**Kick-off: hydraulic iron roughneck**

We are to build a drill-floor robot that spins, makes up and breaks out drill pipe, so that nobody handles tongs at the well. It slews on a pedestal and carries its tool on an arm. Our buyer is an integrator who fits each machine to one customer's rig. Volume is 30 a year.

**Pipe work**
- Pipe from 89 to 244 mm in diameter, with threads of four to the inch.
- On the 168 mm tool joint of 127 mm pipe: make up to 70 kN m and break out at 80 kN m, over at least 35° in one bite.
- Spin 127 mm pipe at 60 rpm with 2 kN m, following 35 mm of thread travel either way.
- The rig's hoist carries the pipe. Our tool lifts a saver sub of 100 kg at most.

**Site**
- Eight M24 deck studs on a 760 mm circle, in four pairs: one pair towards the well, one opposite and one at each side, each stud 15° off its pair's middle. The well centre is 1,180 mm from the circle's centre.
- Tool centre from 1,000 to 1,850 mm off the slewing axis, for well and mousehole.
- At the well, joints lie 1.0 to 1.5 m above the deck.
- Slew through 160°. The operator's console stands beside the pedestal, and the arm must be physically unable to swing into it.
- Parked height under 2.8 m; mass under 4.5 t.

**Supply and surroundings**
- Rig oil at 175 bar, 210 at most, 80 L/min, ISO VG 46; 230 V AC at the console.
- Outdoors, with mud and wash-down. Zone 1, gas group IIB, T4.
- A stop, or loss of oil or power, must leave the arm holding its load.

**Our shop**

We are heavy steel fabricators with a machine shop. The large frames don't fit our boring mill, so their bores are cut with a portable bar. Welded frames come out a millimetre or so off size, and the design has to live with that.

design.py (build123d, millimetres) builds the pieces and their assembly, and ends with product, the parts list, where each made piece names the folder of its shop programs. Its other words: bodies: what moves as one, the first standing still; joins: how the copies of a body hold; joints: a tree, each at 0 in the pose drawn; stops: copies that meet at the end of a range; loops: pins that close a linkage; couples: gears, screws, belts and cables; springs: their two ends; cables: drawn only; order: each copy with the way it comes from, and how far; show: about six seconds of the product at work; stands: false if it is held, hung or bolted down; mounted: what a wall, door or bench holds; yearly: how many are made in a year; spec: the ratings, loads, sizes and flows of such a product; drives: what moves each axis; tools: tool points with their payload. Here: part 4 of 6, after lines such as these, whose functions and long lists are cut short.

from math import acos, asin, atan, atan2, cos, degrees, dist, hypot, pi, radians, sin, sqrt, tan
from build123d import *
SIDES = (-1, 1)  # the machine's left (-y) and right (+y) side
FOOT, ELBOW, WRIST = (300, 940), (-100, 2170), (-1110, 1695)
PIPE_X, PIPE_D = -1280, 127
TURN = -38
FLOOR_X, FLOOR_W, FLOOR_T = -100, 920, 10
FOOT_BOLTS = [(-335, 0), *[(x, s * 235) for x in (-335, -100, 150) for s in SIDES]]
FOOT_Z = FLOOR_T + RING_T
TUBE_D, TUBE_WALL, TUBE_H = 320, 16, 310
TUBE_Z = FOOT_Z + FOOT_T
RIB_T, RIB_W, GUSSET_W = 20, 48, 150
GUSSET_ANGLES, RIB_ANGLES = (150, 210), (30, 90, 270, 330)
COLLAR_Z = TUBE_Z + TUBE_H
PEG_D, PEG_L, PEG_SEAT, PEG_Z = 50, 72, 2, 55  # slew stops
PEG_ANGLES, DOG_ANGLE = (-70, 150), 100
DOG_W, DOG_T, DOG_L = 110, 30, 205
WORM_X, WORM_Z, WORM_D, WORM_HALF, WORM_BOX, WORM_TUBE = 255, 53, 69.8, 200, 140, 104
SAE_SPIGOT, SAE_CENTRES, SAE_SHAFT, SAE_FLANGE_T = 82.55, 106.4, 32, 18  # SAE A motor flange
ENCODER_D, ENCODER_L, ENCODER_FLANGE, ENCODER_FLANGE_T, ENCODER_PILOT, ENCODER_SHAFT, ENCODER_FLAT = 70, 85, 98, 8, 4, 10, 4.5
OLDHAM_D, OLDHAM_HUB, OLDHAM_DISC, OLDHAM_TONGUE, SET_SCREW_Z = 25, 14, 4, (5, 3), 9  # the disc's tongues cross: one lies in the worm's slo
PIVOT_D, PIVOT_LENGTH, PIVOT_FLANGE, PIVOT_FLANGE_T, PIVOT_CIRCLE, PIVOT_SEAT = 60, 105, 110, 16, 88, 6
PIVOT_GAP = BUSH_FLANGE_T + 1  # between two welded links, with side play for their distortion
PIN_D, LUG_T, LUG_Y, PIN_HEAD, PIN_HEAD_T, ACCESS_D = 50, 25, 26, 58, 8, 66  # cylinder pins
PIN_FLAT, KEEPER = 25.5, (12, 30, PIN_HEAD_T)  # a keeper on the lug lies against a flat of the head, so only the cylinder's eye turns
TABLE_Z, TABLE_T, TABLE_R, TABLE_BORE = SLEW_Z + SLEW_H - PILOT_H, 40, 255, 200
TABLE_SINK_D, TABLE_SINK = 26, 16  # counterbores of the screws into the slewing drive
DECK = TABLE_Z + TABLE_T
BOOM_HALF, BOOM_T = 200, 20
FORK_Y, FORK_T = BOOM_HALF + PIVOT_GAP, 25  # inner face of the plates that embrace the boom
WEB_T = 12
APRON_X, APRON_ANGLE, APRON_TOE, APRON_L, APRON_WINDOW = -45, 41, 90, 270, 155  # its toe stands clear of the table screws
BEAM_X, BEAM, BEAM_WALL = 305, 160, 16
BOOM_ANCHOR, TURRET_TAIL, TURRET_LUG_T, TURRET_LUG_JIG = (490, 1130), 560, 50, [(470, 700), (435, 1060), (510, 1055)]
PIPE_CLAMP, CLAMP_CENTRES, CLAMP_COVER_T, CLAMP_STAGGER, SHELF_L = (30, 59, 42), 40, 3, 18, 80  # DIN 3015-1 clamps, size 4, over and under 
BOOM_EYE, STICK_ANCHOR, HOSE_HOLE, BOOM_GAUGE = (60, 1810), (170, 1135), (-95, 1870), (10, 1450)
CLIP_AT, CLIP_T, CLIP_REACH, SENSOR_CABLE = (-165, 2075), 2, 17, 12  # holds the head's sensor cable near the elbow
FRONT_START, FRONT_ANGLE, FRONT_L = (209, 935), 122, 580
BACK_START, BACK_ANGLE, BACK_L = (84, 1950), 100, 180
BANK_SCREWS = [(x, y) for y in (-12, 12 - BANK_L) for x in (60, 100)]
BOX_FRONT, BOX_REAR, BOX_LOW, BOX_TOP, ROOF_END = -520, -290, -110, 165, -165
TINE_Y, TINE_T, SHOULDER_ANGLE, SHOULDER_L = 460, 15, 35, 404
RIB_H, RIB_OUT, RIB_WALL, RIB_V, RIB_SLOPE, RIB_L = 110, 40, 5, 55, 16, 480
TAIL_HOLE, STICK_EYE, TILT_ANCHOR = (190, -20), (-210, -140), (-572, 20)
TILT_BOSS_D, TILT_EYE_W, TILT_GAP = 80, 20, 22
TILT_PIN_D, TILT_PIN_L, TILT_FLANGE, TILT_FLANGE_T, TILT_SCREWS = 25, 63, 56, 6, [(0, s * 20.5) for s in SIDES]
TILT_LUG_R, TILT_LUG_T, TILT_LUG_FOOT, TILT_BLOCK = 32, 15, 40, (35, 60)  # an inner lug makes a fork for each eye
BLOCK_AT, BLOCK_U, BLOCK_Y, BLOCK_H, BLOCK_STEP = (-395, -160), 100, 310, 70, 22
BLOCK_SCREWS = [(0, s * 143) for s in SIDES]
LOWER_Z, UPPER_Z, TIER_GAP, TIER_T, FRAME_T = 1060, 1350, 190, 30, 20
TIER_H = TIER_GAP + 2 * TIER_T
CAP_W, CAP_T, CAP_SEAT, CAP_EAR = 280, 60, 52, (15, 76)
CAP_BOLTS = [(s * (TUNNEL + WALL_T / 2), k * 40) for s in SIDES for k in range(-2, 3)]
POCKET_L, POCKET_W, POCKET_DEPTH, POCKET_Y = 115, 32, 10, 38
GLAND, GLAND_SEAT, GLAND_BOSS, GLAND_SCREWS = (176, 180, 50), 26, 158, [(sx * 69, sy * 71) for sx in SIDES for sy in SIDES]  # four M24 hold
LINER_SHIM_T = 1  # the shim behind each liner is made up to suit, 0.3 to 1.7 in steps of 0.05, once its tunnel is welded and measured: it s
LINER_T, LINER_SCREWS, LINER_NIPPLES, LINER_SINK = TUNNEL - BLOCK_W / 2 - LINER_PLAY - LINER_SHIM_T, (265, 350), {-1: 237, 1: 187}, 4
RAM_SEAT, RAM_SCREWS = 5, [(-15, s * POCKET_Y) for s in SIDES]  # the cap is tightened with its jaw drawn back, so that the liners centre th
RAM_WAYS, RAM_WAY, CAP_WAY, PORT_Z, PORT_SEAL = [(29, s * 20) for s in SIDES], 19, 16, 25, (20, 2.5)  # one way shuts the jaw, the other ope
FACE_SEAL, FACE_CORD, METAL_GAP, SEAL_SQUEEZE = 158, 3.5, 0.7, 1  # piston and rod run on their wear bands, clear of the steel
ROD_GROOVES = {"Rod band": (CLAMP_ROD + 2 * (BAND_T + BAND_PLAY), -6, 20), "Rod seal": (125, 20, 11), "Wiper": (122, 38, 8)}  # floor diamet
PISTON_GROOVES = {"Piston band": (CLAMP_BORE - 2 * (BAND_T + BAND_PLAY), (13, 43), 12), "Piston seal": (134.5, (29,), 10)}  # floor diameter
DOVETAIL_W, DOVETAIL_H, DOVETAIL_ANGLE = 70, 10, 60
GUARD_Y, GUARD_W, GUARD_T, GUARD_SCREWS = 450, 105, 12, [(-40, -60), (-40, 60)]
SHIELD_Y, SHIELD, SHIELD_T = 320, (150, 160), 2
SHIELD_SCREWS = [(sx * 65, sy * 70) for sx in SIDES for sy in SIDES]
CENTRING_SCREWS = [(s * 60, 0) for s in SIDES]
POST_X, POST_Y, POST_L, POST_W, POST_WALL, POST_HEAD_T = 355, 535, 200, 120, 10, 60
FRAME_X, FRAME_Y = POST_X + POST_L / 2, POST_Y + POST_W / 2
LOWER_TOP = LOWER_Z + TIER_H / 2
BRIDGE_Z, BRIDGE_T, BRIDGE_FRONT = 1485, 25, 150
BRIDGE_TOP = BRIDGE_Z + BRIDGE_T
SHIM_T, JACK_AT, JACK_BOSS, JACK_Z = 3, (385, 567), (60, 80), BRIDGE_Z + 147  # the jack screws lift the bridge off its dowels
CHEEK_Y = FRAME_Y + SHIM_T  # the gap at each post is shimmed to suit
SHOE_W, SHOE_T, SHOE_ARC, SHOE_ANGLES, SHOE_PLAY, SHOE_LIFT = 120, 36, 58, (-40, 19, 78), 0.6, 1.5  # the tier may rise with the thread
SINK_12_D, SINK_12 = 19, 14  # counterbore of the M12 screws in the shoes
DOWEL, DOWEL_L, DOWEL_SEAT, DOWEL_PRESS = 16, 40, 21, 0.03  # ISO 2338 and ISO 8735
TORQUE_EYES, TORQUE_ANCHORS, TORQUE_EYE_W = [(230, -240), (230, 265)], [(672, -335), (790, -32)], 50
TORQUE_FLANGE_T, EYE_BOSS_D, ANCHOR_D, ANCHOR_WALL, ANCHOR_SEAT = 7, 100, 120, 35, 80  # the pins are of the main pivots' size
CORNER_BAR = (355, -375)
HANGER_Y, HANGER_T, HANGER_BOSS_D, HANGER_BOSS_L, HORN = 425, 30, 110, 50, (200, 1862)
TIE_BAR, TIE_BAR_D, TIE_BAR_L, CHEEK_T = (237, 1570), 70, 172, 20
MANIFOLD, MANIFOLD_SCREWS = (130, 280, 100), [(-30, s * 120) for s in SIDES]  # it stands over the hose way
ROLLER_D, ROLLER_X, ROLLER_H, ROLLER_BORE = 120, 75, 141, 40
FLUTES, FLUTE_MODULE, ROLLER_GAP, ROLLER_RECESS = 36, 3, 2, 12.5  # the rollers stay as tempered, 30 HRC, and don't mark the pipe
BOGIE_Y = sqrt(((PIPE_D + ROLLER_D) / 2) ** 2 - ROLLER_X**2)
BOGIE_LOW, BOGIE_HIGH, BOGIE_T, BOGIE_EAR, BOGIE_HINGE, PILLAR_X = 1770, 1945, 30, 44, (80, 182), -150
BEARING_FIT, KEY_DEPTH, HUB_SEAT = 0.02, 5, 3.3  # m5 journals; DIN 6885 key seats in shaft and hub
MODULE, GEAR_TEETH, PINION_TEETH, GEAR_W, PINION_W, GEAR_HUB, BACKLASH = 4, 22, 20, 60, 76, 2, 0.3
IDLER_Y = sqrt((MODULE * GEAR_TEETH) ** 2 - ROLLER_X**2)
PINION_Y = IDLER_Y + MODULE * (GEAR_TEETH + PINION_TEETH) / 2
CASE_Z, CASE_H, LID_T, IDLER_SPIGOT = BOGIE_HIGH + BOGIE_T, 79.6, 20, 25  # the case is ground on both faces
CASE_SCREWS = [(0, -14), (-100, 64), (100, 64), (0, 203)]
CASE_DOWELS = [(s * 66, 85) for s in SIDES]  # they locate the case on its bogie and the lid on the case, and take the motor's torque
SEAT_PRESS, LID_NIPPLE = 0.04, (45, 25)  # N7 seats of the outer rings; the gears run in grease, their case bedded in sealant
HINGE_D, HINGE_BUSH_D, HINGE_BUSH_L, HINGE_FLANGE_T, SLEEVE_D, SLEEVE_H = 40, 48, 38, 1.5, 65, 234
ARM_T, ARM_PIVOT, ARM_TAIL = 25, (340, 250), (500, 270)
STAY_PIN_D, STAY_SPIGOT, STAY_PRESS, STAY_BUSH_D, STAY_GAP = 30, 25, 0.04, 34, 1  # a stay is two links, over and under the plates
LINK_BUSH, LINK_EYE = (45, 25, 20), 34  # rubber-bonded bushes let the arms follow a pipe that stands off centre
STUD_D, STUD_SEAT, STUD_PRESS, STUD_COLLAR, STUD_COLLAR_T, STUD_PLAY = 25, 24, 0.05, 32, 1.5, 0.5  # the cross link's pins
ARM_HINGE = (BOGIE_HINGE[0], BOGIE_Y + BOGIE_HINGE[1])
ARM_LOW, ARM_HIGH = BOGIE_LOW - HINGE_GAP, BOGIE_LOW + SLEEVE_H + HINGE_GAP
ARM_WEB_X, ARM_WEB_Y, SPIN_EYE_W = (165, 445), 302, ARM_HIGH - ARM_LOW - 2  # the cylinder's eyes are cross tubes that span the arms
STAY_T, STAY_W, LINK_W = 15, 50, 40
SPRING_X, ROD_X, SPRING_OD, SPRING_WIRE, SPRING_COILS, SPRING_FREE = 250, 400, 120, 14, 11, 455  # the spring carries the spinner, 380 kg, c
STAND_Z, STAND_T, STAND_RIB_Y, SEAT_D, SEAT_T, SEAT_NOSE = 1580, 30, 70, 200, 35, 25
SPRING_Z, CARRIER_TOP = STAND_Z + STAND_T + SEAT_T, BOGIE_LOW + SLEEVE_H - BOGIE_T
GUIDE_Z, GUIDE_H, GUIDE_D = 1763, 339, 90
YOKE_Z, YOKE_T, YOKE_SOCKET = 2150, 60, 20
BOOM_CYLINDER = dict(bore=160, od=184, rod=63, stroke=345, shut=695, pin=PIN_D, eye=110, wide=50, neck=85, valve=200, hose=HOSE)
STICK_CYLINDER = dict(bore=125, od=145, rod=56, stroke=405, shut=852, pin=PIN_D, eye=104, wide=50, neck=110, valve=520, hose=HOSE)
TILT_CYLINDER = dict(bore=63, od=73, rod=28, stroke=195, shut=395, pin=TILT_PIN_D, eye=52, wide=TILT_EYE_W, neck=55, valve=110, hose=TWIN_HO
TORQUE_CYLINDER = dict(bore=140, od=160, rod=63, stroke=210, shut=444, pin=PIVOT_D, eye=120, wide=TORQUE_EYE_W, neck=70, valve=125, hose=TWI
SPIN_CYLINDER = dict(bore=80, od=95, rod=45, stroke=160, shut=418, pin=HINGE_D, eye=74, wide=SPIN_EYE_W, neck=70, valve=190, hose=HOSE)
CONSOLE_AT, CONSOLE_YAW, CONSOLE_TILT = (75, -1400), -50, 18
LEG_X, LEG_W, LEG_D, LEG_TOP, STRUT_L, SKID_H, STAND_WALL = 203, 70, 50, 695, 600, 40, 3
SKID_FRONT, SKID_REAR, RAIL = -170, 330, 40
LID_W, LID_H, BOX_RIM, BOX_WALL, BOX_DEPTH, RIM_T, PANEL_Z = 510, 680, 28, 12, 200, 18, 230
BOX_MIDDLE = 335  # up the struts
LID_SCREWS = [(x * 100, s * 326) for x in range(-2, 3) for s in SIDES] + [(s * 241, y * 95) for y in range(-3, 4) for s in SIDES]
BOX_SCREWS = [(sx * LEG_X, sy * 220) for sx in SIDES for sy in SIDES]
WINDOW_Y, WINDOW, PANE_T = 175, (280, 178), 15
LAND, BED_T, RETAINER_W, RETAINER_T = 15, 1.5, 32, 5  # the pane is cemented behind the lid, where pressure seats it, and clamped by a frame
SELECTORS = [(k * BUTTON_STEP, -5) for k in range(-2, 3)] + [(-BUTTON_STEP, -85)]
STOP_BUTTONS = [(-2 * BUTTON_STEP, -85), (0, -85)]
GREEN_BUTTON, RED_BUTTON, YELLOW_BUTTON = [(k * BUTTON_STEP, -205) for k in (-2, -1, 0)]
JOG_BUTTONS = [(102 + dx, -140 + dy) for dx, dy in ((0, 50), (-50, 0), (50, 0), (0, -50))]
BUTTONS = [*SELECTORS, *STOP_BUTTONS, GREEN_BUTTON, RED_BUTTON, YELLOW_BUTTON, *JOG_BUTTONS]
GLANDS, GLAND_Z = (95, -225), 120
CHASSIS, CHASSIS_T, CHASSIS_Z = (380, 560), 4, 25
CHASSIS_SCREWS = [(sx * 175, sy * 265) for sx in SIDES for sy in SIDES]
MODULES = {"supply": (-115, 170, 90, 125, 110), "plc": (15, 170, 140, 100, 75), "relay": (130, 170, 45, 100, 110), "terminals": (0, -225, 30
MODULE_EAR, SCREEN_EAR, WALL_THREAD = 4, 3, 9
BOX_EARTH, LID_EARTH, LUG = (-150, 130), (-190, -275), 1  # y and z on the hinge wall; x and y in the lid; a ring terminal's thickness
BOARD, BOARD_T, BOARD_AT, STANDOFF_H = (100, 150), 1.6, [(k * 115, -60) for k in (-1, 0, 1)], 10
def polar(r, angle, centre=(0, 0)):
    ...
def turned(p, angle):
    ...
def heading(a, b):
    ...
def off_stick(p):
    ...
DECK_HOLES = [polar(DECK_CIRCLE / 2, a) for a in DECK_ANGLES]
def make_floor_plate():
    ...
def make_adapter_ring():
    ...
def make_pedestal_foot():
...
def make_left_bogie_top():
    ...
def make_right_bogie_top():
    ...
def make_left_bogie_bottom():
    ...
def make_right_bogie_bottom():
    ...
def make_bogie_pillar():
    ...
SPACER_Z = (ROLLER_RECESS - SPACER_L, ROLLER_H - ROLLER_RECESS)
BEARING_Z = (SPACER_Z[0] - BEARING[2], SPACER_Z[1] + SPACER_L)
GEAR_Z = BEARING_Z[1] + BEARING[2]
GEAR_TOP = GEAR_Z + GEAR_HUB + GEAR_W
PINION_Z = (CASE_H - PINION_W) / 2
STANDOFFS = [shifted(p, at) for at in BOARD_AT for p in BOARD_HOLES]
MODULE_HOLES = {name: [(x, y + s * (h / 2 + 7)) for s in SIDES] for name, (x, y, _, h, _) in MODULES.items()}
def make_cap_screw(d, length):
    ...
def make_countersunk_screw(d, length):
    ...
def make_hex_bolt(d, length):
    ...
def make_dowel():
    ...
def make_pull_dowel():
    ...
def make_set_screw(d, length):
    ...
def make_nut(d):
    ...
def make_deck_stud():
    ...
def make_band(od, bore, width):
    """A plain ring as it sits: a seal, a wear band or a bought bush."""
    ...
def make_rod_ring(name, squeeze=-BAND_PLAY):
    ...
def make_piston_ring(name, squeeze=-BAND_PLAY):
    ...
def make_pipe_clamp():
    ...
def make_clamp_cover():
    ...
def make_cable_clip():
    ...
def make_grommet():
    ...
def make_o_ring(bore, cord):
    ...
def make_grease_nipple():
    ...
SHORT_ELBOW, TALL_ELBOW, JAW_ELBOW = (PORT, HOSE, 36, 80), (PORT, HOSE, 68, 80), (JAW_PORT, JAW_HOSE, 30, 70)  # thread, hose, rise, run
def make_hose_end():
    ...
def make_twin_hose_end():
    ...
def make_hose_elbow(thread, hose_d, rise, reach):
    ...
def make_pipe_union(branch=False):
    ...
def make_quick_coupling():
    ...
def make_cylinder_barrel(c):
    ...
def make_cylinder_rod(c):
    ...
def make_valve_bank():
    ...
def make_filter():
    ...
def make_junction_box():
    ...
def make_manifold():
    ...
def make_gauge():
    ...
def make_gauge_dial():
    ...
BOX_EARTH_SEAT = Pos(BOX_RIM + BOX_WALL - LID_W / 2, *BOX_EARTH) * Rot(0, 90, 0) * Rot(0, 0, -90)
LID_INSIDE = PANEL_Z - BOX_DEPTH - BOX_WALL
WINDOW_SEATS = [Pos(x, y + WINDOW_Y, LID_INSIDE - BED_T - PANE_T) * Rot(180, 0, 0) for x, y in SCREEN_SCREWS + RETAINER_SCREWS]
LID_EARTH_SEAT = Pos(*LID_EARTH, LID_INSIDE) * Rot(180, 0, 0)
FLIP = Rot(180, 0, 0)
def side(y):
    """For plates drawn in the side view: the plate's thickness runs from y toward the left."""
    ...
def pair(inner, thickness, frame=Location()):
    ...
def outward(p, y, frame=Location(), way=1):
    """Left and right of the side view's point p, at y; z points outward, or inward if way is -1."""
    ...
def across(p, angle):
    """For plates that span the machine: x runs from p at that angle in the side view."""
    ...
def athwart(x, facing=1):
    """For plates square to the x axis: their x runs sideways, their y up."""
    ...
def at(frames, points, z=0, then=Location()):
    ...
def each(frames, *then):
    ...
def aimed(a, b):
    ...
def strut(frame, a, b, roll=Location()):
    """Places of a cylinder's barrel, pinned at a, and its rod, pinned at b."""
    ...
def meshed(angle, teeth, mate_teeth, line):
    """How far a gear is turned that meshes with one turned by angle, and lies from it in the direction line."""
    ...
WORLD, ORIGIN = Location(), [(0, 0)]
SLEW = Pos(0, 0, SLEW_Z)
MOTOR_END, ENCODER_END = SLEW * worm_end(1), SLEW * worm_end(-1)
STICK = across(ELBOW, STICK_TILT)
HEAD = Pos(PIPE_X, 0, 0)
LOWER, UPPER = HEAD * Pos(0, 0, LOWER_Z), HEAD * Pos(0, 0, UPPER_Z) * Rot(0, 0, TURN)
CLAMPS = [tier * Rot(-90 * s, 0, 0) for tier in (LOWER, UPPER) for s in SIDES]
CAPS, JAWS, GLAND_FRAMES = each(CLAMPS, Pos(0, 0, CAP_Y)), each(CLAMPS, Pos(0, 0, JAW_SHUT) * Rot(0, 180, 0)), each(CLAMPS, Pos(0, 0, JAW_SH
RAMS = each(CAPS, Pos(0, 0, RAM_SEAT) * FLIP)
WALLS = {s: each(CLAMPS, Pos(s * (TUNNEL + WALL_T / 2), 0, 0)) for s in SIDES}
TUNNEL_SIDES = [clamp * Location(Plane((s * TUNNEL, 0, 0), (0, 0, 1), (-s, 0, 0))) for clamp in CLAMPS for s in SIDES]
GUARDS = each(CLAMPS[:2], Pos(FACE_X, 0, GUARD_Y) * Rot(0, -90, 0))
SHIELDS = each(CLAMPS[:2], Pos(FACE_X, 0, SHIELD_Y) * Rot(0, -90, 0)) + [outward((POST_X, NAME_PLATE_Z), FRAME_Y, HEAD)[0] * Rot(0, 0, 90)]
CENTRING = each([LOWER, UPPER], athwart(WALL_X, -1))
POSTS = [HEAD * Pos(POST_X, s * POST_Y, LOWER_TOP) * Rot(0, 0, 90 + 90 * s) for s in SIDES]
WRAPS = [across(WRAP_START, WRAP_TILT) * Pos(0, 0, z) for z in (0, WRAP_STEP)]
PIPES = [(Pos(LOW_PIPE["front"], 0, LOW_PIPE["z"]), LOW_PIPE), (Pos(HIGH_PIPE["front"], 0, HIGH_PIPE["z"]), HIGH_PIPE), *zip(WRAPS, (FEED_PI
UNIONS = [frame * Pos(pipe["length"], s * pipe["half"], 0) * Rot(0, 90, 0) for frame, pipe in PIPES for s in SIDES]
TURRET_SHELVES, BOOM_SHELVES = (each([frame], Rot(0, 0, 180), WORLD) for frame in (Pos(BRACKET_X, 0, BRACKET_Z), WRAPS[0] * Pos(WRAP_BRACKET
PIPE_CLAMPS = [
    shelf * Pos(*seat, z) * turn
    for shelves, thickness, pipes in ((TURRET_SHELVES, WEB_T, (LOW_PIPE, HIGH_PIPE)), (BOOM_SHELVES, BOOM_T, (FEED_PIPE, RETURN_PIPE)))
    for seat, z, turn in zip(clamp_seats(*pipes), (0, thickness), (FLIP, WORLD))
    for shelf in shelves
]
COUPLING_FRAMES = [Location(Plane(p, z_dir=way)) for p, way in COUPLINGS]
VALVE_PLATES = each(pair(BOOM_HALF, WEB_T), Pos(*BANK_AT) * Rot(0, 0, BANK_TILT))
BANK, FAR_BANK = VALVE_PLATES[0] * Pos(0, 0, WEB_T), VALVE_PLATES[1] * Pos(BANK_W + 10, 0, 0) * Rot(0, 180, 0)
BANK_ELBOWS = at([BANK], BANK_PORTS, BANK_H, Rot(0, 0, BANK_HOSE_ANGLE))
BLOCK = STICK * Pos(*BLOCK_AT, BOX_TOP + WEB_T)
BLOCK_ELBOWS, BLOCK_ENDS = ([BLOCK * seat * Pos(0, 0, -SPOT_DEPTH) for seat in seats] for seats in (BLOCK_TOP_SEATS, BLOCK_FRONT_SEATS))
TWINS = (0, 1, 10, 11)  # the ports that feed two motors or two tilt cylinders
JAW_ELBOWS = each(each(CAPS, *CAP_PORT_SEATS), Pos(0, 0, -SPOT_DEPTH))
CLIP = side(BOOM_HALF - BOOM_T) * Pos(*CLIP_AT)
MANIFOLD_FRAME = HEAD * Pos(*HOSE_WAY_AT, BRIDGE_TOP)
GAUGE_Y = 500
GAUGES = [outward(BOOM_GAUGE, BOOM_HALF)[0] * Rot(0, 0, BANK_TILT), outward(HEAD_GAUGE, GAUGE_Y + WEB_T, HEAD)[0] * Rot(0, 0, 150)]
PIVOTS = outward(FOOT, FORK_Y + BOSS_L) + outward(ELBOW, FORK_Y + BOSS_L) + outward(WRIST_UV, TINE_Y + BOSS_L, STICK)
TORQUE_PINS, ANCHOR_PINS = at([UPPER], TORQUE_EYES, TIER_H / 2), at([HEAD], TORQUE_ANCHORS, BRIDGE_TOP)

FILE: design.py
SHOES = [UPPER * Pos(0, 0, -TIER_H / 2) * Rot(0, 0, a) for a in SHOE_ANGLES]
LUG_PINS = [outward(BOOM_ANCHOR, LUG_Y + TURRET_LUG_T)] + [outward(p, LUG_Y + LUG_T) for p in (BOOM_EYE, STICK_ANCHOR, off_stick(STICK_EYE))]
HORN_AT = (HORN[0] + PIPE_X, HORN[1])
SPIN_TAILS = [(ARM_TAIL[0], s * ARM_TAIL[1]) for s in SIDES]
SPIN_CYLINDER_Z = (ARM_LOW + ARM_HIGH) / 2
BOOM_RAM = strut(side(0), BOOM_ANCHOR, BOOM_EYE, FLIP)
STICK_RAM = strut(side(0), STICK_ANCHOR, off_stick(STICK_EYE))
TILT_RAMS = [strut(side(s * TILT_Y), off_stick(TILT_ANCHOR), HORN_AT, FLIP) for s in SIDES]
TORQUE_RAMS = [strut(HEAD * Pos(0, 0, UPPER_Z), anchor, turned(eye, TURN), FLIP) for anchor, eye in zip(TORQUE_ANCHORS, TORQUE_EYES)]
SPIN_RAM = strut(HEAD * Pos(0, 0, SPIN_CYLINDER_Z), *SPIN_TAILS[::-1])
BOGIES = [HEAD * Pos(0, s * BOGIE_Y, 0) * Rot(0, 0, 90 - 90 * s) for s in SIDES]
ARM_HINGES = [(ARM_HINGE[0], s * ARM_HINGE[1]) for s in SIDES]
SLEEVES = [HEAD * Pos(x, y, BOGIE_LOW) * Rot(0, 0, 180 if y else -90) for x, y in (*ARM_PIVOTS, *ARM_HINGES, (ROD_X, 0))]
GUIDE = HEAD * Pos(SPRING_X, 0, GUIDE_Z) * Rot(0, 0, 180)
SHAFTS = [bogie * Pos(*p, BOGIE_LOW + BOGIE_T + ROLLER_GAP) * Rot(0, 0, meshed(0, GEAR_TEETH, GEAR_TEETH, heading((0, IDLER_Y), p))) for bogie in BOGIES for p in ROLLERS]
BEARINGS = each(SHAFTS, *[Pos(0, 0, z) for z in BEARING_Z])
SHAFT_WASHERS = each(SHAFTS, Pos(0, 0, BEARING_Z[0]) * FLIP, Pos(0, 0, GEAR_TOP))
IDLERS = each(BOGIES, Pos(0, IDLER_Y, CASE_Z + PINION_Z))
LIDS = each(BOGIES, Pos(0, 0, CASE_Z + CASE_H))
MOTOR_Z = CASE_Z + CASE_H + LID_T
MOTORS = at([HEAD], [(0, s * (BOGIE_Y + PINION_Y)) for s in SIDES], MOTOR_Z)
PINIONS = each(BOGIES, Pos(0, PINION_Y, CASE_Z + PINION_Z) * Rot(0, 0, meshed(0, GEAR_TEETH, PINION_TEETH, 90)))
SPINNER_PINS = [*ARM_PIVOTS, *ARM_HINGES, *SPIN_TAILS]
TILT_LUGS = outward(TILT_ANCHOR, HANGER_Y - TILT_GAP, STICK, -1) + [lug * Rot(0, 0, -90 * s) for lug, s in zip(outward(HORN_AT, HANGER_Y - TILT_GAP, way=-1), SIDES)]
TILT_PINS = each(TILT_LUGS, Pos(0, 0, TILT_LUG_T))
STAY_ENDS, STAY_Z = [p for ends in zip(STAY_ROOTS, STAY_TIPS) for p in ends], (BOGIE_LOW + BOGIE_T + STAY_GAP, BOGIE_LOW - STAY_GAP - STAY_T)
LINK_PINS, LINK_Z = at([HEAD], LINK_ENDS, ARM_HIGH + ARM_T), ARM_HIGH + ARM_T + STUD_COLLAR_T + STUD_PLAY / 2
WASHERS = [far for _, far in LUG_PINS] + at([HEAD], SPINNER_PINS, ARM_LOW - ARM_T, FLIP) + at([HEAD], STAY_ENDS, STAY_Z[1], FLIP) + each(LINK_PINS, Pos(0, 0, LINK_PIN[0][1]))
CONSOLE = Pos(*CONSOLE_AT) * Rot(0, 0, CONSOLE_YAW)
LEGS = [(s * LEG_X, 0) for s in SIDES]
BOX = CONSOLE * Pos(0, -LEG_D / 2, LEG_TOP) * Rot(90 - CONSOLE_TILT, 0, 0) * Pos(0, BOX_MIDDLE, 0)
CONSOLE_GLANDS = [BOX * Pos(LID_W / 2 - BOX_RIM, y, GLAND_Z) * Rot(0, 90, 0) for y in GLANDS]
LID_FRAME = BOX * Pos(0, 0, BOX_DEPTH)
EARTHS = [BOX * BOX_EARTH_SEAT, LID_FRAME * LID_EARTH_SEAT]
WINDOW_FRAME = LID_FRAME * Pos(0, WINDOW_Y, LID_INSIDE - BED_T - PANE_T - RETAINER_T)
CHASSIS_TOP, BOARD_Z, BUTTON_TOP = CHASSIS_Z + CHASSIS_T, CHASSIS_Z + CHASSIS_T + STANDOFF_H, PANEL_Z + 14


def on_walls(front, rear, sunk=0):
    """On the outer faces of every tunnel's two walls, so far from the pipe."""
    return [WALLS[s][k] * wall_face(s, along) * Pos(0, 0, -sunk) for k in range(len(CLAMPS)) for s, z in zip(SIDES, (front, rear)) for along in z]


def ribs(angles):
    return [Rot(0, 0, a) * Pos(TUBE_D / 2, 0, TUBE_Z) * side(RIB_T / 2) for a in angles]


def shoulder(s, u, y, v, out, along):
    """A frame on the slanted side of the stick; out: from there along the outward normal; along: which axis runs rearward."""
    rear, normal = Vector(*polar(1, -s * SHOULDER_ANGLE)), Vector(*polar(1, s * (90 - SHOULDER_ANGLE)))
    origin = Vector(u, s * y, v) + normal * out
    return STICK * Location(Plane(origin, rear, normal * -s) if along == "x" else Plane(origin, normal, rear))


PLACES = {
    # pedestal
    "Floor plate": [Pos(FLOOR_X, 0, 0)],
    "Adapter ring": [Pos(FLOOR_X, 0, FLOOR_T)],
    "Pedestal foot": [Pos(0, 0, FOOT_Z)],
    "Pedestal tube": [Pos(0, 0, TUBE_Z)],
    "Gusset": ribs(GUSSET_ANGLES),
    "Pedestal rib": ribs(RIB_ANGLES),
    "Collar": [Pos(0, 0, COLLAR_Z)],
    "Foot bolt": at([WORLD], FOOT_BOLTS, TUBE_Z),
    "Collar screw": at([WORLD], SLEW_OUTER_HOLES, COLLAR_Z, FLIP),
    "Deck stud": at([Pos(FLOOR_X, 0, 0)], DECK_HOLES),
    "Deck nut": at([Pos(FLOOR_X, 0, 0)], DECK_HOLES, FOOT_Z),
    "Stop peg": [Pos(0, 0, COLLAR_Z) * seat for seat in PEG_SEATS],

    "Peg screw": [Pos(0, 0, COLLAR_Z) * seat * Pos(0, 0, PEG_L) for seat in PEG_SEATS],
    # slew
    "Slew wheel": [SLEW],
    "Slew housing": [SLEW],
    "Filler plug": [SLEW * FILLER_SEAT],
    "Slew worm": [MOTOR_END * Pos(0, 0, -WORM_HALF)],
    "Slew motor": [MOTOR_END],
    "Slew motor shaft": [MOTOR_END],
    "Slew encoder": [ENCODER_END],
    "Slew encoder shaft": [ENCODER_END],
    "Encoder screw": at([ENCODER_END], ENCODER_HOLES, ENCODER_FLANGE_T),
    "Coupling disc": [ENCODER_END * Pos(0, 0, DISC_Z)],
    "Coupling hub": [ENCODER_END * Pos(0, 0, HUB_Z)],
    "Hub screw": [ENCODER_END * Pos(0, 0, HUB_Z) * SET_SCREW_SEAT * Pos(0, 0, ENCODER_FLAT + 6 - OLDHAM_D / 2)],
    "Motor screw": at([MOTOR_END], SAE_HOLES, SAE_FLANGE_T),
    "Table screw": at([WORLD], SLEW_INNER_HOLES, DECK - TABLE_SINK),
    # turret
    "Turntable": [Pos(0, 0, TABLE_Z)],
    "Turret side": pair(FORK_Y, FORK_T),
    "Turret apron": [across((APRON_X, DECK), APRON_ANGLE)],
    "Turret beam": [Pos(BEAM_X, 0, DECK + BEAM / 2) * side(FORK_Y)],
    "Turret lug": pair(LUG_Y, TURRET_LUG_T),
    "Stop dog": [Rot(0, 0, DOG_ANGLE) * athwart(TABLE_R) * Pos(0, DECK - 10 - DOG_L / 2, 0)],
    "Turret bracket": TURRET_SHELVES,
    "Pressure pipe": [PIPES[0][0]],
    "Tank pipe": [PIPES[1][0]],
    "Pipe union": UNIONS[:-1],
    "Pipe tee": UNIONS[-1:],
    "Pipe clamp": PIPE_CLAMPS,
    "Clamp cover": each(PIPE_CLAMPS, Pos(0, 0, PIPE_CLAMP[2])),
    "Pipe screw": at(PIPE_CLAMPS, CLAMP_SCREWS, PIPE_CLAMP[2] + CLAMP_COVER_T),
    "Quick coupling": COUPLING_FRAMES,
    # pivots
    "Pivot boss": outward(FOOT, FORK_Y) + outward(ELBOW, FORK_Y),
    "Pivot bush": outward(FOOT, BOOM_HALF) + outward(ELBOW, BOOM_HALF) + outward(WRIST, TINE_Y - PIVOT_GAP),
    "Pivot pin": PIVOTS,
    "Grease nipple": each(PIVOTS, Pos(0, 0, PIVOT_FLANGE_T)) + each(SLEEVES, nipple_seat(SLEEVE_D, HINGE_TUBE[-1])) + [GUIDE * nipple_seat(GUIDE_D, GUIDE_TUBE[-1])] + at(LIDS, [LID_NIPPLE], LID_T)
    + on_walls([LINER_NIPPLES[-1]], [LINER_NIPPLES[1]]) + each(SHOES, SHOE_NIPPLE_SEAT) + each([SLEW], *SLEW_NIPPLE_SEATS),
    "Flange screw": at(PIVOTS, PIVOT_HOLES, PIVOT_SEAT),
    "Turret pin": LUG_PINS[0][:1],
    "Cylinder pin": [near for near, _ in LUG_PINS[1:]],
    "Pin keeper": [near * Pos(PIN_FLAT + 0.2 + KEEPER[0] / 2, 0, 0) for near, _ in LUG_PINS],
    "End washer": WASHERS,
    "End screw": each(WASHERS + SHAFT_WASHERS, Pos(0, 0, PIN_HEAD_T)),
    # boom
    "Boom side": pair(BOOM_HALF - BOOM_T, BOOM_T),
    "Boom tube": at([side(BOOM_HALF)], [FOOT, ELBOW]),
    "Boom front": [across(FRONT_START, FRONT_ANGLE)],
    "Boom back": [across(BACK_START, BACK_ANGLE)],
    "Grommet": outward(HOSE_HOLE, BOOM_HALF - BOOM_T)[:1],
    "Cable clip": [CLIP],
    "Clip screw": [CLIP * Pos(0, 0, CLIP_T)],
    "Foot lug": pair(LUG_Y, LUG_T),
    "Crown lug": pair(LUG_Y, LUG_T),
    "Boom bracket": BOOM_SHELVES,
    "Feed pipe": WRAPS[:1],
    "Return pipe": WRAPS[1:],
    "Valve plate": VALVE_PLATES,
    "Valve bank": [BANK],
    "Filter": [FAR_BANK],
    "Junction box": [FAR_BANK],
    "Valve screw": at([BANK, FAR_BANK], BANK_SCREWS, 15),
    "Gauge": GAUGES,
    "Gauge dial": each(GAUGES, Pos(0, 0, 43)),
    "Boom cylinder": BOOM_RAM[:1],
    "Boom cylinder rod": BOOM_RAM[1:],
    "Stick cylinder": STICK_RAM[:1],
    "Stick cylinder rod": STICK_RAM[1:],
    # stick
    "Elbow plate": pair(FORK_Y, FORK_T, STICK),
    "Tine plate": pair(TINE_Y, TINE_T, STICK),
    "Knuckle": pair(TINE_Y + TINE_T, RIB_OUT, STICK),
    **{name: [STICK * Location(Plane((RIB_FRONT[0], s * (TINE_Y + TINE_T + RIB_OUT / 2), RIB_FRONT[1]), (0, 1, 0), (cos(radians(RIB_SLOPE)), 0, sin(radians(RIB_SLOPE)))))] for name, s in zip(("Left tine rib", "Right tine rib"), SIDES)},
    "Shoulder plate": [shoulder(s, BOX_FRONT, TINE_Y, 0, TINE_T * (s > 0), "x") for s in SIDES],
    "Shoulder rib": [shoulder(s, SEAM_U, TINE_Y + TINE_T, RIB_V, RIB_OUT / 2, "z") for s in SIDES],
    "Stick bulkhead": [STICK * athwart(BOX_FRONT - WEB_T)],
    "Stick diaphragm": [STICK * athwart(BOX_REAR - BOOM_T)],
    "Stick roof": [STICK * Pos(0, 0, BOX_TOP)],
    "Stick floor": [STICK * Pos(0, 0, BOX_LOW - WEB_T)],
    "Stick lug": pair(LUG_Y, LUG_T, STICK),
    "Tilt boss": outward(TILT_ANCHOR, HANGER_Y, STICK),
    "Tilt cylinder": [barrel for barrel, _ in TILT_RAMS],
    "Tilt cylinder rod": [rod for _, rod in TILT_RAMS],
    "Tilt lug": TILT_LUGS,
    "Tilt block": each(TILT_LUGS[2:], Pos(TILT_LUG_FOOT + TILT_BLOCK[0] / 2, 0, -TILT_GAP)),
    "Tilt pin": TILT_PINS,
    "Tilt screw": at(TILT_PINS, TILT_SCREWS, TILT_FLANGE_T),
    "Hose block": [BLOCK],
    "Block screw": at([BLOCK], BLOCK_SCREWS, BLOCK_H),
    "Hose elbow": BANK_ELBOWS[1::2] + BLOCK_ELBOWS[1::2],
    "Tall hose elbow": BANK_ELBOWS[::2] + BLOCK_ELBOWS[::2],
    "Jaw elbow": JAW_ELBOWS,
    "Hose end": [end for k, end in enumerate(BLOCK_ENDS) if k not in TWINS],
    "Twin hose end": [BLOCK_ENDS[k] for k in TWINS],
    # wrench
    "Lower plate": each([LOWER], Pos(0, 0, -TIER_H / 2), Pos(0, 0, TIER_GAP / 2)),
    "Upper plate": each([UPPER], Pos(0, 0, -TIER_H / 2), Pos(0, 0, TIER_GAP / 2)),
    "Front wall": WALLS[-1],
    "Rear wall": WALLS[1],
    "Liner shim": TUNNEL_SIDES,
    "Liner": each(TUNNEL_SIDES, Pos(0, 0, LINER_SHIM_T)),
    "Liner screw": on_walls(LINER_SCREWS, LINER_SCREWS, LINER_SINK),
    "Throat wall": each([LOWER, UPPER], athwart(WALL_X)),
    "Centring plate": CENTRING,
    "Frame side": pair(FRAME_Y - FRAME_T, FRAME_T, LOWER * Pos(POST_X, 0, 0)),
    "Frame back": [LOWER * athwart(FRAME_X - FRAME_T)],
    "Corner bar": [UPPER * Pos(*CORNER_BAR, -TIER_GAP / 2)],
    "Guard": GUARDS,
    "Shield": SHIELDS,
    "Shield screw": at(SHIELDS, SHIELD_SCREWS, SHIELD_T),
    "Plate screw": at(GUARDS, GUARD_SCREWS, GUARD_T) + at(CENTRING, CENTRING_SCREWS, WEB_T),
    "Clamp cap": CAPS,
    "Cap screw": at(CAPS, CAP_BOLTS, CAP_SEAT),
    "Clamp ram": RAMS,
    "Ram screw": at(CAPS, RAM_SCREWS, CAP_T - POCKET_DEPTH),
    "Port seal": at(CAPS, RAM_WAYS, RAM_SEAT + PORT_SEAL_SEAT[1] / 2),
    **{name: each(RAMS, *[Pos(0, 0, PISTON_Z + start) for start in starts]) for name, (_, starts, _) in PISTON_GROOVES.items()},
    "Clamp gland": GLAND_FRAMES,
    "Gland screw": at(GLAND_FRAMES, GLAND_SCREWS, GLAND_SEAT),
    "Barrel seal": each(GLAND_FRAMES, Pos(0, 0, -SEAL_GROOVE[2] / 2)),
    **{name: each(GLAND_FRAMES, Pos(0, 0, start)) for name, (_, start, _) in ROD_GROOVES.items()},
    "Die holder": JAWS,
    "Die": JAWS,
    "Die screw": at(JAWS, DIE_STOPS, -DOVETAIL_H),
    "Guide track": [HEAD * Pos(0, 0, LOWER_TOP)],
    "Track screw": at([HEAD], TRACK_HOLES, LOWER_TOP - TIER_T, FLIP),
    "Guide shoe": SHOES,
    "Shoe screw": at(SHOES, SHOE_HOLES, SINK_12 - SHOE_T, FLIP),
    "Dowel": at([HEAD], TRACK_DOWEL_HOLES, LOWER_TOP - DOWEL_SEAT) + at([HEAD], BRIDGE_DOWELS, BRIDGE_Z - DOWEL_SEAT)
    + [seat for bogie in BOGIES for seat in at([bogie], CASE_DOWELS, CASE_Z + DOWEL_SEAT, FLIP) + at([bogie], CASE_DOWELS, CASE_Z + CASE_H - DOWEL_SEAT)],
    "Pull dowel": at(SHOES, SHOE_DOWEL_HOLES, DOWEL_SEAT, FLIP),
    "Eye boss": at([UPPER], TORQUE_EYES, -TIER_GAP / 2) + at([UPPER], TORQUE_EYES, TIER_GAP / 2, FLIP),
    "Anchor foot": at([LOWER], TORQUE_ANCHORS, -TIER_H / 2),
    "Anchor head": at([HEAD], TORQUE_ANCHORS, BRIDGE_Z, FLIP),
    "Torque pin": TORQUE_PINS,
    "Anchor pin": ANCHOR_PINS,
    "Pin screw": at(TORQUE_PINS + ANCHOR_PINS, PIVOT_HOLES, TORQUE_FLANGE_T),
    "Torque cylinder": [barrel for barrel, _ in TORQUE_RAMS],
    "Torque cylinder rod": [rod for _, rod in TORQUE_RAMS],
    # head frame
    "Post": POSTS,
    "Post head": each(POSTS, Pos(0, 0, POST[3])),
    "Gauge bracket": [HEAD * side(-GAUGE_Y)],
    "Bridge": [HEAD * Pos(0, 0, BRIDGE_Z)],
    "Bridge screw": at([HEAD], BRIDGE_BOLTS, BRIDGE_TOP),
    "Jack boss": at([HEAD], JACKS, BRIDGE_TOP),
    "Jack nut": at([HEAD], JACKS, BRIDGE_TOP + JACK_BOSS[1]),
    "Jack screw": at([HEAD], JACKS, JACK_Z),
    "Hanger": pair(HANGER_Y, HANGER_T, HEAD),
    "Hanger boss": outward(WRIST, TINE_Y - PIVOT_GAP - HANGER_BOSS_L),
    "Cheek": pair(CHEEK_Y, CHEEK_T, HEAD),
    "Cheek shim": outward((POST_X, BRIDGE_Z - POST_HEAD_T / 2), FRAME_Y, HEAD),
    "Cheek bolt": [outward(p, CHEEK_Y + CHEEK_T, HEAD)[k] for k in (0, 1) for p in CHEEK_HOLES],
    "Tie bar": outward(TIE_BAR, HANGER_Y + HANGER_T, HEAD),
    "Stand rib": pair(STAND_RIB_Y, FRAME_T, HEAD),
    "Stand plate": [HEAD * Pos(0, 0, STAND_Z)],
    "Spinner post": at([HEAD], SPINNER_POSTS[:1], BRIDGE_TOP),
    "Spinner rod": at([HEAD], SPINNER_POSTS[1:], BRIDGE_TOP),
    "Post screw": at([HEAD], SPINNER_POSTS, BRIDGE_Z, FLIP),
    "Spring seat": at([HEAD], SPINNER_POSTS[:1], STAND_Z + STAND_T),
    "Float spring": at([HEAD], SPINNER_POSTS[:1], SPRING_Z),
    "Yoke": [HEAD * Pos(0, 0, YOKE_Z)],
    "Yoke screw": at([HEAD], SPINNER_POSTS, YOKE_Z + YOKE_T),
    "Head manifold": [MANIFOLD_FRAME],
    "Manifold screw": at([MANIFOLD_FRAME], MANIFOLD_SCREWS, MANIFOLD[2]),
    # spinner
    "Carrier bottom": [HEAD * Pos(0, 0, BOGIE_LOW)],
    "Carrier top": [HEAD * Pos(0, 0, CARRIER_TOP)],
    "Guide sleeve": [GUIDE],
    "Hinge sleeve": SLEEVES,
    "Hinge bush": each(SLEEVES[:4], FLIP, Pos(0, 0, SLEEVE_H)) + each(IDLERS, FLIP, Pos(0, 0, PINION_W)),
    "Post bush": each([GUIDE], FLIP, Pos(0, 0, GUIDE_H)),
    "Rod bush": each(SLEEVES[4:], FLIP, Pos(0, 0, SLEEVE_H)),
    "Arm plate": [HEAD * Pos(0, 0, z + ARM_T * (s < 0)) * Rot(90 - 90 * s, 0, 0) for s in SIDES for z in (ARM_LOW - ARM_T, ARM_HIGH)],
    "Arm web": pair(ARM_WEB_Y, WEB_T, HEAD * Pos(ARM_WEB_X[0], 0, ARM_LOW)),
    "Spinner pin": at([HEAD], SPINNER_PINS, ARM_HIGH + ARM_T),
    "Link pin": LINK_PINS,
    "Link bush": at([HEAD], LINK_ENDS, LINK_Z),
    **{name: [HEAD * Pos(0, 0, z) * aimed(a, b) for a, b in zip(STAY_ROOTS, STAY_TIPS)] for name, z in zip(("Stay", "Lower stay"), STAY_Z)},
    "Stay pin": at([HEAD], STAY_ENDS, STAY_Z[0] + STAY_T),
    "Stay bush": at([HEAD], STAY_ENDS, BOGIE_LOW),
    "Cross link": [HEAD * Pos(0, 0, LINK_Z) * aimed(*LINK_ENDS)],
    "Spinner cylinder": SPIN_RAM[:1],
    "Spinner cylinder rod": SPIN_RAM[1:],
    "Left bogie bottom": [BOGIES[0] * Pos(0, 0, BOGIE_LOW)],
    "Right bogie bottom": [BOGIES[1] * Pos(0, 0, BOGIE_LOW)],
    "Left bogie top": [BOGIES[0] * Pos(0, 0, BOGIE_HIGH)],
    "Right bogie top": [BOGIES[1] * Pos(0, 0, BOGIE_HIGH)],
    "Bogie pillar": [bogie * Pos(s * PILLAR_X, 5, BOGIE_LOW + BOGIE_T) for bogie, s in zip(BOGIES, SIDES)],
    "Bearing outer ring": BEARINGS,
    "Bearing inner ring": BEARINGS,
    "Roller": SHAFTS,
    "Roller shaft": SHAFTS,
    "Roller key": each(SHAFTS, Pos(ROLLER_BORE / 2 - KEY_DEPTH, 0, ROLLER_H / 2)),
    "Roller spacer": each(SHAFTS, *[Pos(0, 0, z) for z in SPACER_Z]),
    "Shaft washer": SHAFT_WASHERS,
    "Roller gear": each(SHAFTS, Pos(0, 0, GEAR_Z)),
    "Idler pin": each(BOGIES, Pos(0, IDLER_Y, CASE_Z)),
    "Idler": IDLERS,
    "Pinion": PINIONS,
    "Pinion bush": each(BOGIES, Pos(0, PINION_Y, CASE_Z)),
    "Gear case": each(BOGIES, Pos(0, 0, CASE_Z)),
    "Gear lid": LIDS,
    "Case screw": at(LIDS, CASE_SCREWS, LID_T),
    "Spin motor": MOTORS,
    "Motor bolt": at(MOTORS, SAE_HOLES, SAE_FLANGE_T),
    "Spin motor shaft": each(PINIONS, Pos(0, 0, CASE_H + LID_T - PINION_Z)),
    # console
    "Skid": at([CONSOLE * Pos(0, SKID_FRONT, 0)], LEGS, SKID_H / 2, Rot(-90, 0, 0) * Rot(0, 0, -90)),
    "Leg": at([CONSOLE], LEGS, 0, Rot(0, 0, 90)),
    "Strut": at([CONSOLE * Pos(0, -LEG_D / 2, 0)], LEGS, LEG_TOP, Rot(-CONSOLE_TILT, 0, 0) * Rot(0, 0, 90) * Pos(LEG_D / 2, 0, 0)),
    "Cross rail": [CONSOLE * Pos(LEG_W / 2 - LEG_X, y, z) * Rot(0, 90, 0) for y, z in ((-110, RAIL / 2), (0, 100), (0, LEG_TOP - 35))],
    "Console box": [BOX],
    "Box screw": at([BOX], BOX_SCREWS, -STAND_WALL, FLIP),
    "Console lid": [LID_FRAME],
    "Lid screw": at([BOX], LID_SCREWS, BOX_DEPTH + RIM_T),
    "Window bed": [WINDOW_FRAME * Pos(0, 0, RETAINER_T + PANE_T)],
    "Window": [WINDOW_FRAME * Pos(0, 0, RETAINER_T)],
    "Window frame": [WINDOW_FRAME],
    "Frame screw": [LID_FRAME * seat * Pos(0, 0, RETAINER_T) for seat in WINDOW_SEATS[4:]],
    "Screen": [WINDOW_FRAME],
    "Screen screw": [LID_FRAME * seat * Pos(0, 0, RETAINER_T + SCREEN_EAR) for seat in WINDOW_SEATS[:4]],
    "Earth lug": EARTHS,
    "Earth screw": each(EARTHS, Pos(0, 0, LUG)),
    "Button body": at([BOX], BUTTONS, PANEL_Z),
    "Selector knob": at([BOX], SELECTORS, BUTTON_TOP),
    "Stop button": at([BOX], STOP_BUTTONS, BUTTON_TOP),
    "Green button": at([BOX], [GREEN_BUTTON], BUTTON_TOP),
    "Red button": at([BOX], [RED_BUTTON], BUTTON_TOP),
    "Yellow button": at([BOX], [YELLOW_BUTTON], BUTTON_TOP),
    "Jog button": at([BOX], JOG_BUTTONS, BUTTON_TOP),
    "Legend plate": at([BOX * Pos(0, 34, 0)], BUTTONS, PANEL_Z),
    "Rating plate": [BOX * Pos(180, -250, PANEL_Z)],
    "Cable gland": CONSOLE_GLANDS,
    "Chassis": [BOX * Pos(0, 0, CHASSIS_Z)],
    "Chassis screw": at([BOX], CHASSIS_SCREWS, CHASSIS_TOP),
    **{title: at([BOX], [MODULES[name][:2]], CHASSIS_TOP) for title, name in (("Power supply", "supply"), ("PLC", "plc"), ("Safety relay", "relay"), ("Terminal strip", "terminals"), ("Circuit breaker", "breaker"))},
    "Module screw": at([BOX], [p for holes in MODULE_HOLES.values() for p in holes], CHASSIS_TOP + MODULE_EAR),
    "Standoff": at([BOX], STANDOFFS, CHASSIS_Z),
    "Driver board": at([BOX], BOARD_AT, BOARD_Z),
    "Board screw": at([BOX], STANDOFFS, BOARD_Z + BOARD_T),
    # test pipe
    "Test stand": [HEAD],
    "Test pipe": [HEAD * Pos(0, 0, FLOOR_T)],
}


def copies(name, piece):
    return [place * piece for place in PLACES[name]]


if __name__ == "__main__":
    assembly = Compound(children=[
        *copies("Floor plate", make_floor_plate()),  # Floor plate
        *copies("Adapter ring", make_adapter_ring()),  # Adapter ring
        *copies("Pedestal foot", make_pedestal_foot()),  # Pedestal foot
        *copies("Pedestal tube", make_pedestal_tube()),  # Pedestal tube
        *copies("Gusset", make_gusset()),  # Gusset
        *copies("Pedestal rib", make_pedestal_rib()),  # Pedestal rib
        *copies("Collar", make_collar()),  # Collar
        *copies("Foot bolt", make_hex_bolt(24, 70)),  # Foot bolt
        *copies("Collar screw", make_cap_screw(16, 120)),  # Collar screw
        *copies("Deck stud", make_deck_stud()),  # Deck stud
        *copies("Deck nut", make_nut(24)),  # Deck nut
        *copies("Stop peg", make_stop_peg()),  # Stop peg
        *copies("Peg screw", make_cap_screw(20, 100)),  # Peg screw
        *copies("Slew wheel", make_slew_wheel()),  # Slew wheel
        *copies("Slew housing", make_slew_housing()),  # Slew housing
        *copies("Filler plug", make_filler_plug()),  # Filler plug
        *copies("Slew worm", make_slew_worm()),  # Slew worm
        *copies("Slew motor", make_slew_motor()),  # Slew motor
        *copies("Slew motor shaft", make_slew_motor_shaft()),  # Slew motor shaft
        *copies("Slew encoder", make_encoder()),  # Slew encoder

        *copies("Slew encoder shaft", make_encoder_shaft()),  # Slew encoder shaft
        *copies("Encoder screw", make_cap_screw(6, 16)),  # Encoder screw
        *copies("Coupling disc", make_coupling_disc()),  # Coupling disc
        *copies("Coupling hub", make_coupling_hub()),  # Coupling hub
        *copies("Hub screw", make_set_screw(4, 6)),  # Hub screw
        *copies("Motor screw", make_cap_screw(12, 35)),  # Motor screw
        *copies("Table screw", make_cap_screw(16, 50)),  # Table screw
        *copies("Turntable", make_turntable()),  # Turntable
        *copies("Turret side", make_turret_side()),  # Turret side
        *copies("Turret apron", make_turret_apron()),  # Turret apron
        *copies("Turret beam", make_turret_beam()),  # Turret beam
        *copies("Turret lug", make_turret_lug()),  # Turret lug
        *copies("Stop dog", make_stop_dog()),  # Stop dog
        *copies("Turret bracket", make_turret_bracket()),  # Turret bracket
        *copies("Pivot boss", make_pivot_boss()),  # Pivot boss
        *copies("Pressure pipe", make_pressure_pipe()),  # Pressure pipe
        *copies("Tank pipe", make_tank_pipe()),  # Tank pipe
        *copies("Feed pipe", make_feed_pipe()),  # Feed pipe
        *copies("Return pipe", make_return_pipe()),  # Return pipe
        *copies("Pipe union", make_pipe_union()),  # Pipe union
        *copies("Pipe tee", make_pipe_union(branch=True)),  # Pipe tee
        *copies("Pipe clamp", make_pipe_clamp()),  # Pipe clamp
        *copies("Clamp cover", make_clamp_cover()),  # Clamp cover
        *copies("Pipe screw", make_cap_screw(6, 55)),  # Pipe screw
        *copies("Quick coupling", make_quick_coupling()),  # Quick coupling
        *copies("Pivot bush", make_pivot_bush()),  # Pivot bush
        *copies("Hinge bush", make_hinge_bush()),  # Hinge bush
        *copies("Pinion bush", make_pinion_bush()),  # Pinion bush
        *copies("Guide shoe", make_guide_shoe()),  # Guide shoe
        *copies("Liner", make_liner()),  # Liner
        *copies("Liner shim", make_liner_shim()),  # Liner shim
        *copies("Liner screw", make_countersunk_screw(8, 45)),  # Liner screw
        *copies("Pivot pin", make_pivot_pin()),  # Pivot pin
        *copies("Grease nipple", make_grease_nipple()),  # Grease nipple
        *copies("Flange screw", make_cap_screw(10, 25)),  # Flange screw
        *copies("Cylinder pin", make_cylinder_pin()),  # Cylinder pin
        *copies("Turret pin", make_turret_pin()),  # Turret pin
        *copies("Pin keeper", make_pin_keeper()),  # Pin keeper
        *copies("Spinner pin", make_spinner_pin()),  # Spinner pin
        *copies("Torque pin", make_torque_pin()),  # Torque pin
        *copies("Anchor pin", make_anchor_pin()),  # Anchor pin
        *copies("Pin screw", make_countersunk_screw(8, 20)),  # Pin screw
        *copies("Tilt pin", make_tilt_pin()),  # Tilt pin
        *copies("Tilt screw", make_countersunk_screw(5, 16)),  # Tilt screw
        *copies("Stay pin", make_stay_pin()),  # Stay pin
        *copies("Link pin", make_link_pin()),  # Link pin
        *copies("End washer", make_end_washer()),  # End washer
        *copies("End screw", make_countersunk_screw(10, 25)),  # End screw
        *copies("Boom side", make_boom_side()),  # Boom side
        *copies("Boom tube", make_boom_tube()),  # Boom tube
        *copies("Boom front", make_boom_front()),  # Boom front
        *copies("Boom back", make_boom_back()),  # Boom back
        *copies("Foot lug", make_foot_lug()),  # Foot lug
        *copies("Crown lug", make_crown_lug()),  # Crown lug
        *copies("Boom bracket", make_boom_bracket()),  # Boom bracket
        *copies("Valve plate", make_valve_plate()),  # Valve plate
        *copies("Grommet", make_grommet()),  # Grommet
        *copies("Cable clip", make_cable_clip()),  # Cable clip
        *copies("Clip screw", make_cap_screw(6, 12)),  # Clip screw
        *copies("Valve bank", make_valve_bank()),  # Valve bank
        *copies("Filter", make_filter()),  # Filter
        *copies("Junction box", make_junction_box()),  # Junction box
        *copies("Valve screw", make_cap_screw(10, 25)),  # Valve screw
        *copies("Gauge", make_gauge()),  # Gauge
        *copies("Gauge dial", make_gauge_dial()),  # Gauge dial
        *copies("Boom cylinder", make_cylinder_barrel(BOOM_CYLINDER)),  # Boom cylinder
        *copies("Boom cylinder rod", make_cylinder_rod(BOOM_CYLINDER)),  # Boom cylinder rod
        *copies("Stick cylinder", make_cylinder_barrel(STICK_CYLINDER)),  # Stick cylinder
        *copies("Stick cylinder rod", make_cylinder_rod(STICK_CYLINDER)),  # Stick cylinder rod
        *copies("Tilt cylinder", make_cylinder_barrel(TILT_CYLINDER)),  # Tilt cylinder
        *copies("Tilt cylinder rod", make_cylinder_rod(TILT_CYLINDER)),  # Tilt cylinder rod
        *copies("Torque cylinder", make_cylinder_barrel(TORQUE_CYLINDER)),  # Torque cylinder
        *copies("Torque cylinder rod", make_cylinder_rod(TORQUE_CYLINDER)),  # Torque cylinder rod
        *copies("Spinner cylinder", make_cylinder_barrel(SPIN_CYLINDER)),  # Spinner cylinder
        *copies("Spinner cylinder rod", make_cylinder_rod(SPIN_CYLINDER)),  # Spinner cylinder rod
        *copies("Elbow plate", make_elbow_plate()),  # Elbow plate
        *copies("Tine plate", make_tine_plate()),  # Tine plate
        *copies("Knuckle", make_knuckle()),  # Knuckle
        *copies("Left tine rib", make_left_tine_rib()),  # Left tine rib
        *copies("Right tine rib", make_right_tine_rib()),  # Right tine rib
        *copies("Shoulder plate", make_shoulder_plate()),  # Shoulder plate
        *copies("Shoulder rib", make_shoulder_rib()),  # Shoulder rib
        *copies("Stick bulkhead", make_stick_bulkhead()),  # Stick bulkhead
        *copies("Stick diaphragm", make_stick_diaphragm()),  # Stick diaphragm
        *copies("Stick roof", make_stick_roof()),  # Stick roof
        *copies("Stick floor", make_stick_floor()),  # Stick floor
        *copies("Stick lug", make_stick_lug()),  # Stick lug
        *copies("Tilt boss", make_tilt_boss()),  # Tilt boss
        *copies("Tilt lug", make_tilt_lug()),  # Tilt lug
        *copies("Tilt block", make_tilt_block()),  # Tilt block
        *copies("Hose block", make_hose_block()),  # Hose block
        *copies("Block screw", make_cap_screw(10, 80)),  # Block screw
        *copies("Hose elbow", make_hose_elbow(*SHORT_ELBOW)),  # Hose elbow
        *copies("Tall hose elbow", make_hose_elbow(*TALL_ELBOW)),  # Tall hose elbow
        *copies("Jaw elbow", make_hose_elbow(*JAW_ELBOW)),  # Jaw elbow
        *copies("Hose end", make_hose_end()),  # Hose end
        *copies("Twin hose end", make_twin_hose_end()),  # Twin hose end
        *copies("Lower plate", make_lower_plate()),  # Lower plate
        *copies("Upper plate", make_upper_plate()),  # Upper plate
        *copies("Front wall", make_front_wall()),  # Front wall
        *copies("Rear wall", make_rear_wall()),  # Rear wall
        *copies("Throat wall", make_throat_wall()),  # Throat wall
        *copies("Frame side", make_frame_side()),  # Frame side
        *copies("Frame back", make_frame_back()),  # Frame back
        *copies("Corner bar", make_corner_bar()),  # Corner bar
        *copies("Eye boss", make_eye_boss()),  # Eye boss
        *copies("Anchor foot", make_anchor_foot()),  # Anchor foot
        *copies("Anchor head", make_anchor_head()),  # Anchor head
        *copies("Guide track", make_guide_track()),  # Guide track
        *copies("Clamp cap", make_clamp_cap()),  # Clamp cap
        *copies("Centring plate", make_centring_plate()),  # Centring plate
        *copies("Guard", make_guard()),  # Guard
        *copies("Shield", make_shield()),  # Shield
        *copies("Shield screw", make_cap_screw(5, 10)),  # Shield screw
        *copies("Plate screw", make_countersunk_screw(10, 30)),  # Plate screw
        *copies("Cap screw", make_cap_screw(20, 80)),  # Cap screw
        *copies("Clamp gland", make_clamp_gland()),  # Clamp gland
        *copies("Clamp ram", make_clamp_ram()),  # Clamp ram
        *copies("Die holder", make_die_holder()),  # Die holder
        *copies("Die", make_die()),  # Die
        *copies("Gland screw", make_cap_screw(24, 60)),  # Gland screw
        *copies("Ram screw", make_cap_screw(16, 70)),  # Ram screw
        *copies("Die screw", make_cap_screw(12, 20)),  # Die screw
        *copies("Barrel seal", make_o_ring(FACE_SEAL, FACE_CORD)),  # Barrel seal
        *copies("Port seal", make_o_ring(*PORT_SEAL)),  # Port seal
        *copies("Rod band", make_rod_ring("Rod band")),  # Rod band
        *copies("Rod seal", make_rod_ring("Rod seal", SEAL_SQUEEZE)),  # Rod seal
        *copies("Wiper", make_rod_ring("Wiper", SEAL_SQUEEZE)),  # Wiper
        *copies("Piston band", make_piston_ring("Piston band")),  # Piston band
        *copies("Piston seal", make_piston_ring("Piston seal", SEAL_SQUEEZE)),  # Piston seal
        *copies("Track screw", make_countersunk_screw(12, 50)),  # Track screw
        *copies("Shoe screw", make_cap_screw(12, 45)),  # Shoe screw
        *copies("Dowel", make_dowel()),  # Dowel
        *copies("Pull dowel", make_pull_dowel()),  # Pull dowel
        *copies("Post", make_post()),  # Post
        *copies("Post head", make_post_head()),  # Post head
        *copies("Gauge bracket", make_gauge_bracket()),  # Gauge bracket
        *copies("Bridge", make_bridge()),  # Bridge
        *copies("Hanger", make_hanger()),  # Hanger
        *copies("Hanger boss", make_hanger_boss()),  # Hanger boss
        *copies("Cheek", make_cheek()),  # Cheek
        *copies("Tie bar", make_tie_bar()),  # Tie bar
        *copies("Stand rib", make_stand_rib()),  # Stand rib
        *copies("Stand plate", make_stand_plate()),  # Stand plate
        *copies("Spring seat", make_spring_seat()),  # Spring seat
        *copies("Yoke", make_yoke()),  # Yoke
        *copies("Bridge screw", make_cap_screw(20, 60)),  # Bridge screw
        *copies("Cheek bolt", make_hex_bolt(16, 45)),  # Cheek bolt
        *copies("Cheek shim", make_cheek_shim()),  # Cheek shim
        *copies("Jack boss", make_jack_boss()),  # Jack boss
        *copies("Jack nut", make_nut(20)),  # Jack nut
        *copies("Jack screw", make_hex_bolt(20, 140)),  # Jack screw
        *copies("Spinner post", make_spinner_post()),  # Spinner post
        *copies("Spinner rod", make_spinner_rod()),  # Spinner rod
        *copies("Post screw", make_countersunk_screw(12, 45)),  # Post screw
        *copies("Yoke screw", make_cap_screw(12, 60)),  # Yoke screw
        *copies("Float spring", make_float_spring()),  # Float spring
        *copies("Head manifold", make_manifold()),  # Head manifold
        *copies("Manifold screw", make_cap_screw(10, 120)),  # Manifold screw
        *copies("Carrier bottom", make_carrier_bottom()),  # Carrier bottom
        *copies("Carrier top", make_carrier_top()),  # Carrier top
        *copies("Guide sleeve", make_guide_sleeve()),  # Guide sleeve
        *copies("Hinge sleeve", make_hinge_sleeve()),  # Hinge sleeve
        *copies("Post bush", make_pivot_bush()),  # Post bush
        *copies("Rod bush", make_hinge_bush()),  # Rod bush
        *copies("Arm plate", make_arm_plate()),  # Arm plate
        *copies("Arm web", make_arm_web()),  # Arm web
        *copies("Stay", make_stay()),  # Stay
        *copies("Lower stay", make_lower_stay()),  # Lower stay
        *copies("Stay bush", make_band(STAY_BUSH_D + SEAT_PRESS, STAY_PIN_D, BOGIE_T)),  # Stay bush
        *copies("Cross link", make_cross_link()),  # Cross link
        *copies("Link bush", make_band(*LINK_BUSH)),  # Link bush
        *copies("Left bogie bottom", make_left_bogie_bottom()),  # Left bogie bottom
        *copies("Right bogie bottom", make_right_bogie_bottom()),  # Right bogie bottom
        *copies("Left bogie top", make_left_bogie_top()),  # Left bogie top
        *copies("Right bogie top", make_right_bogie_top()),  # Right bogie top
        *copies("Bogie pillar", make_bogie_pillar()),  # Bogie pillar
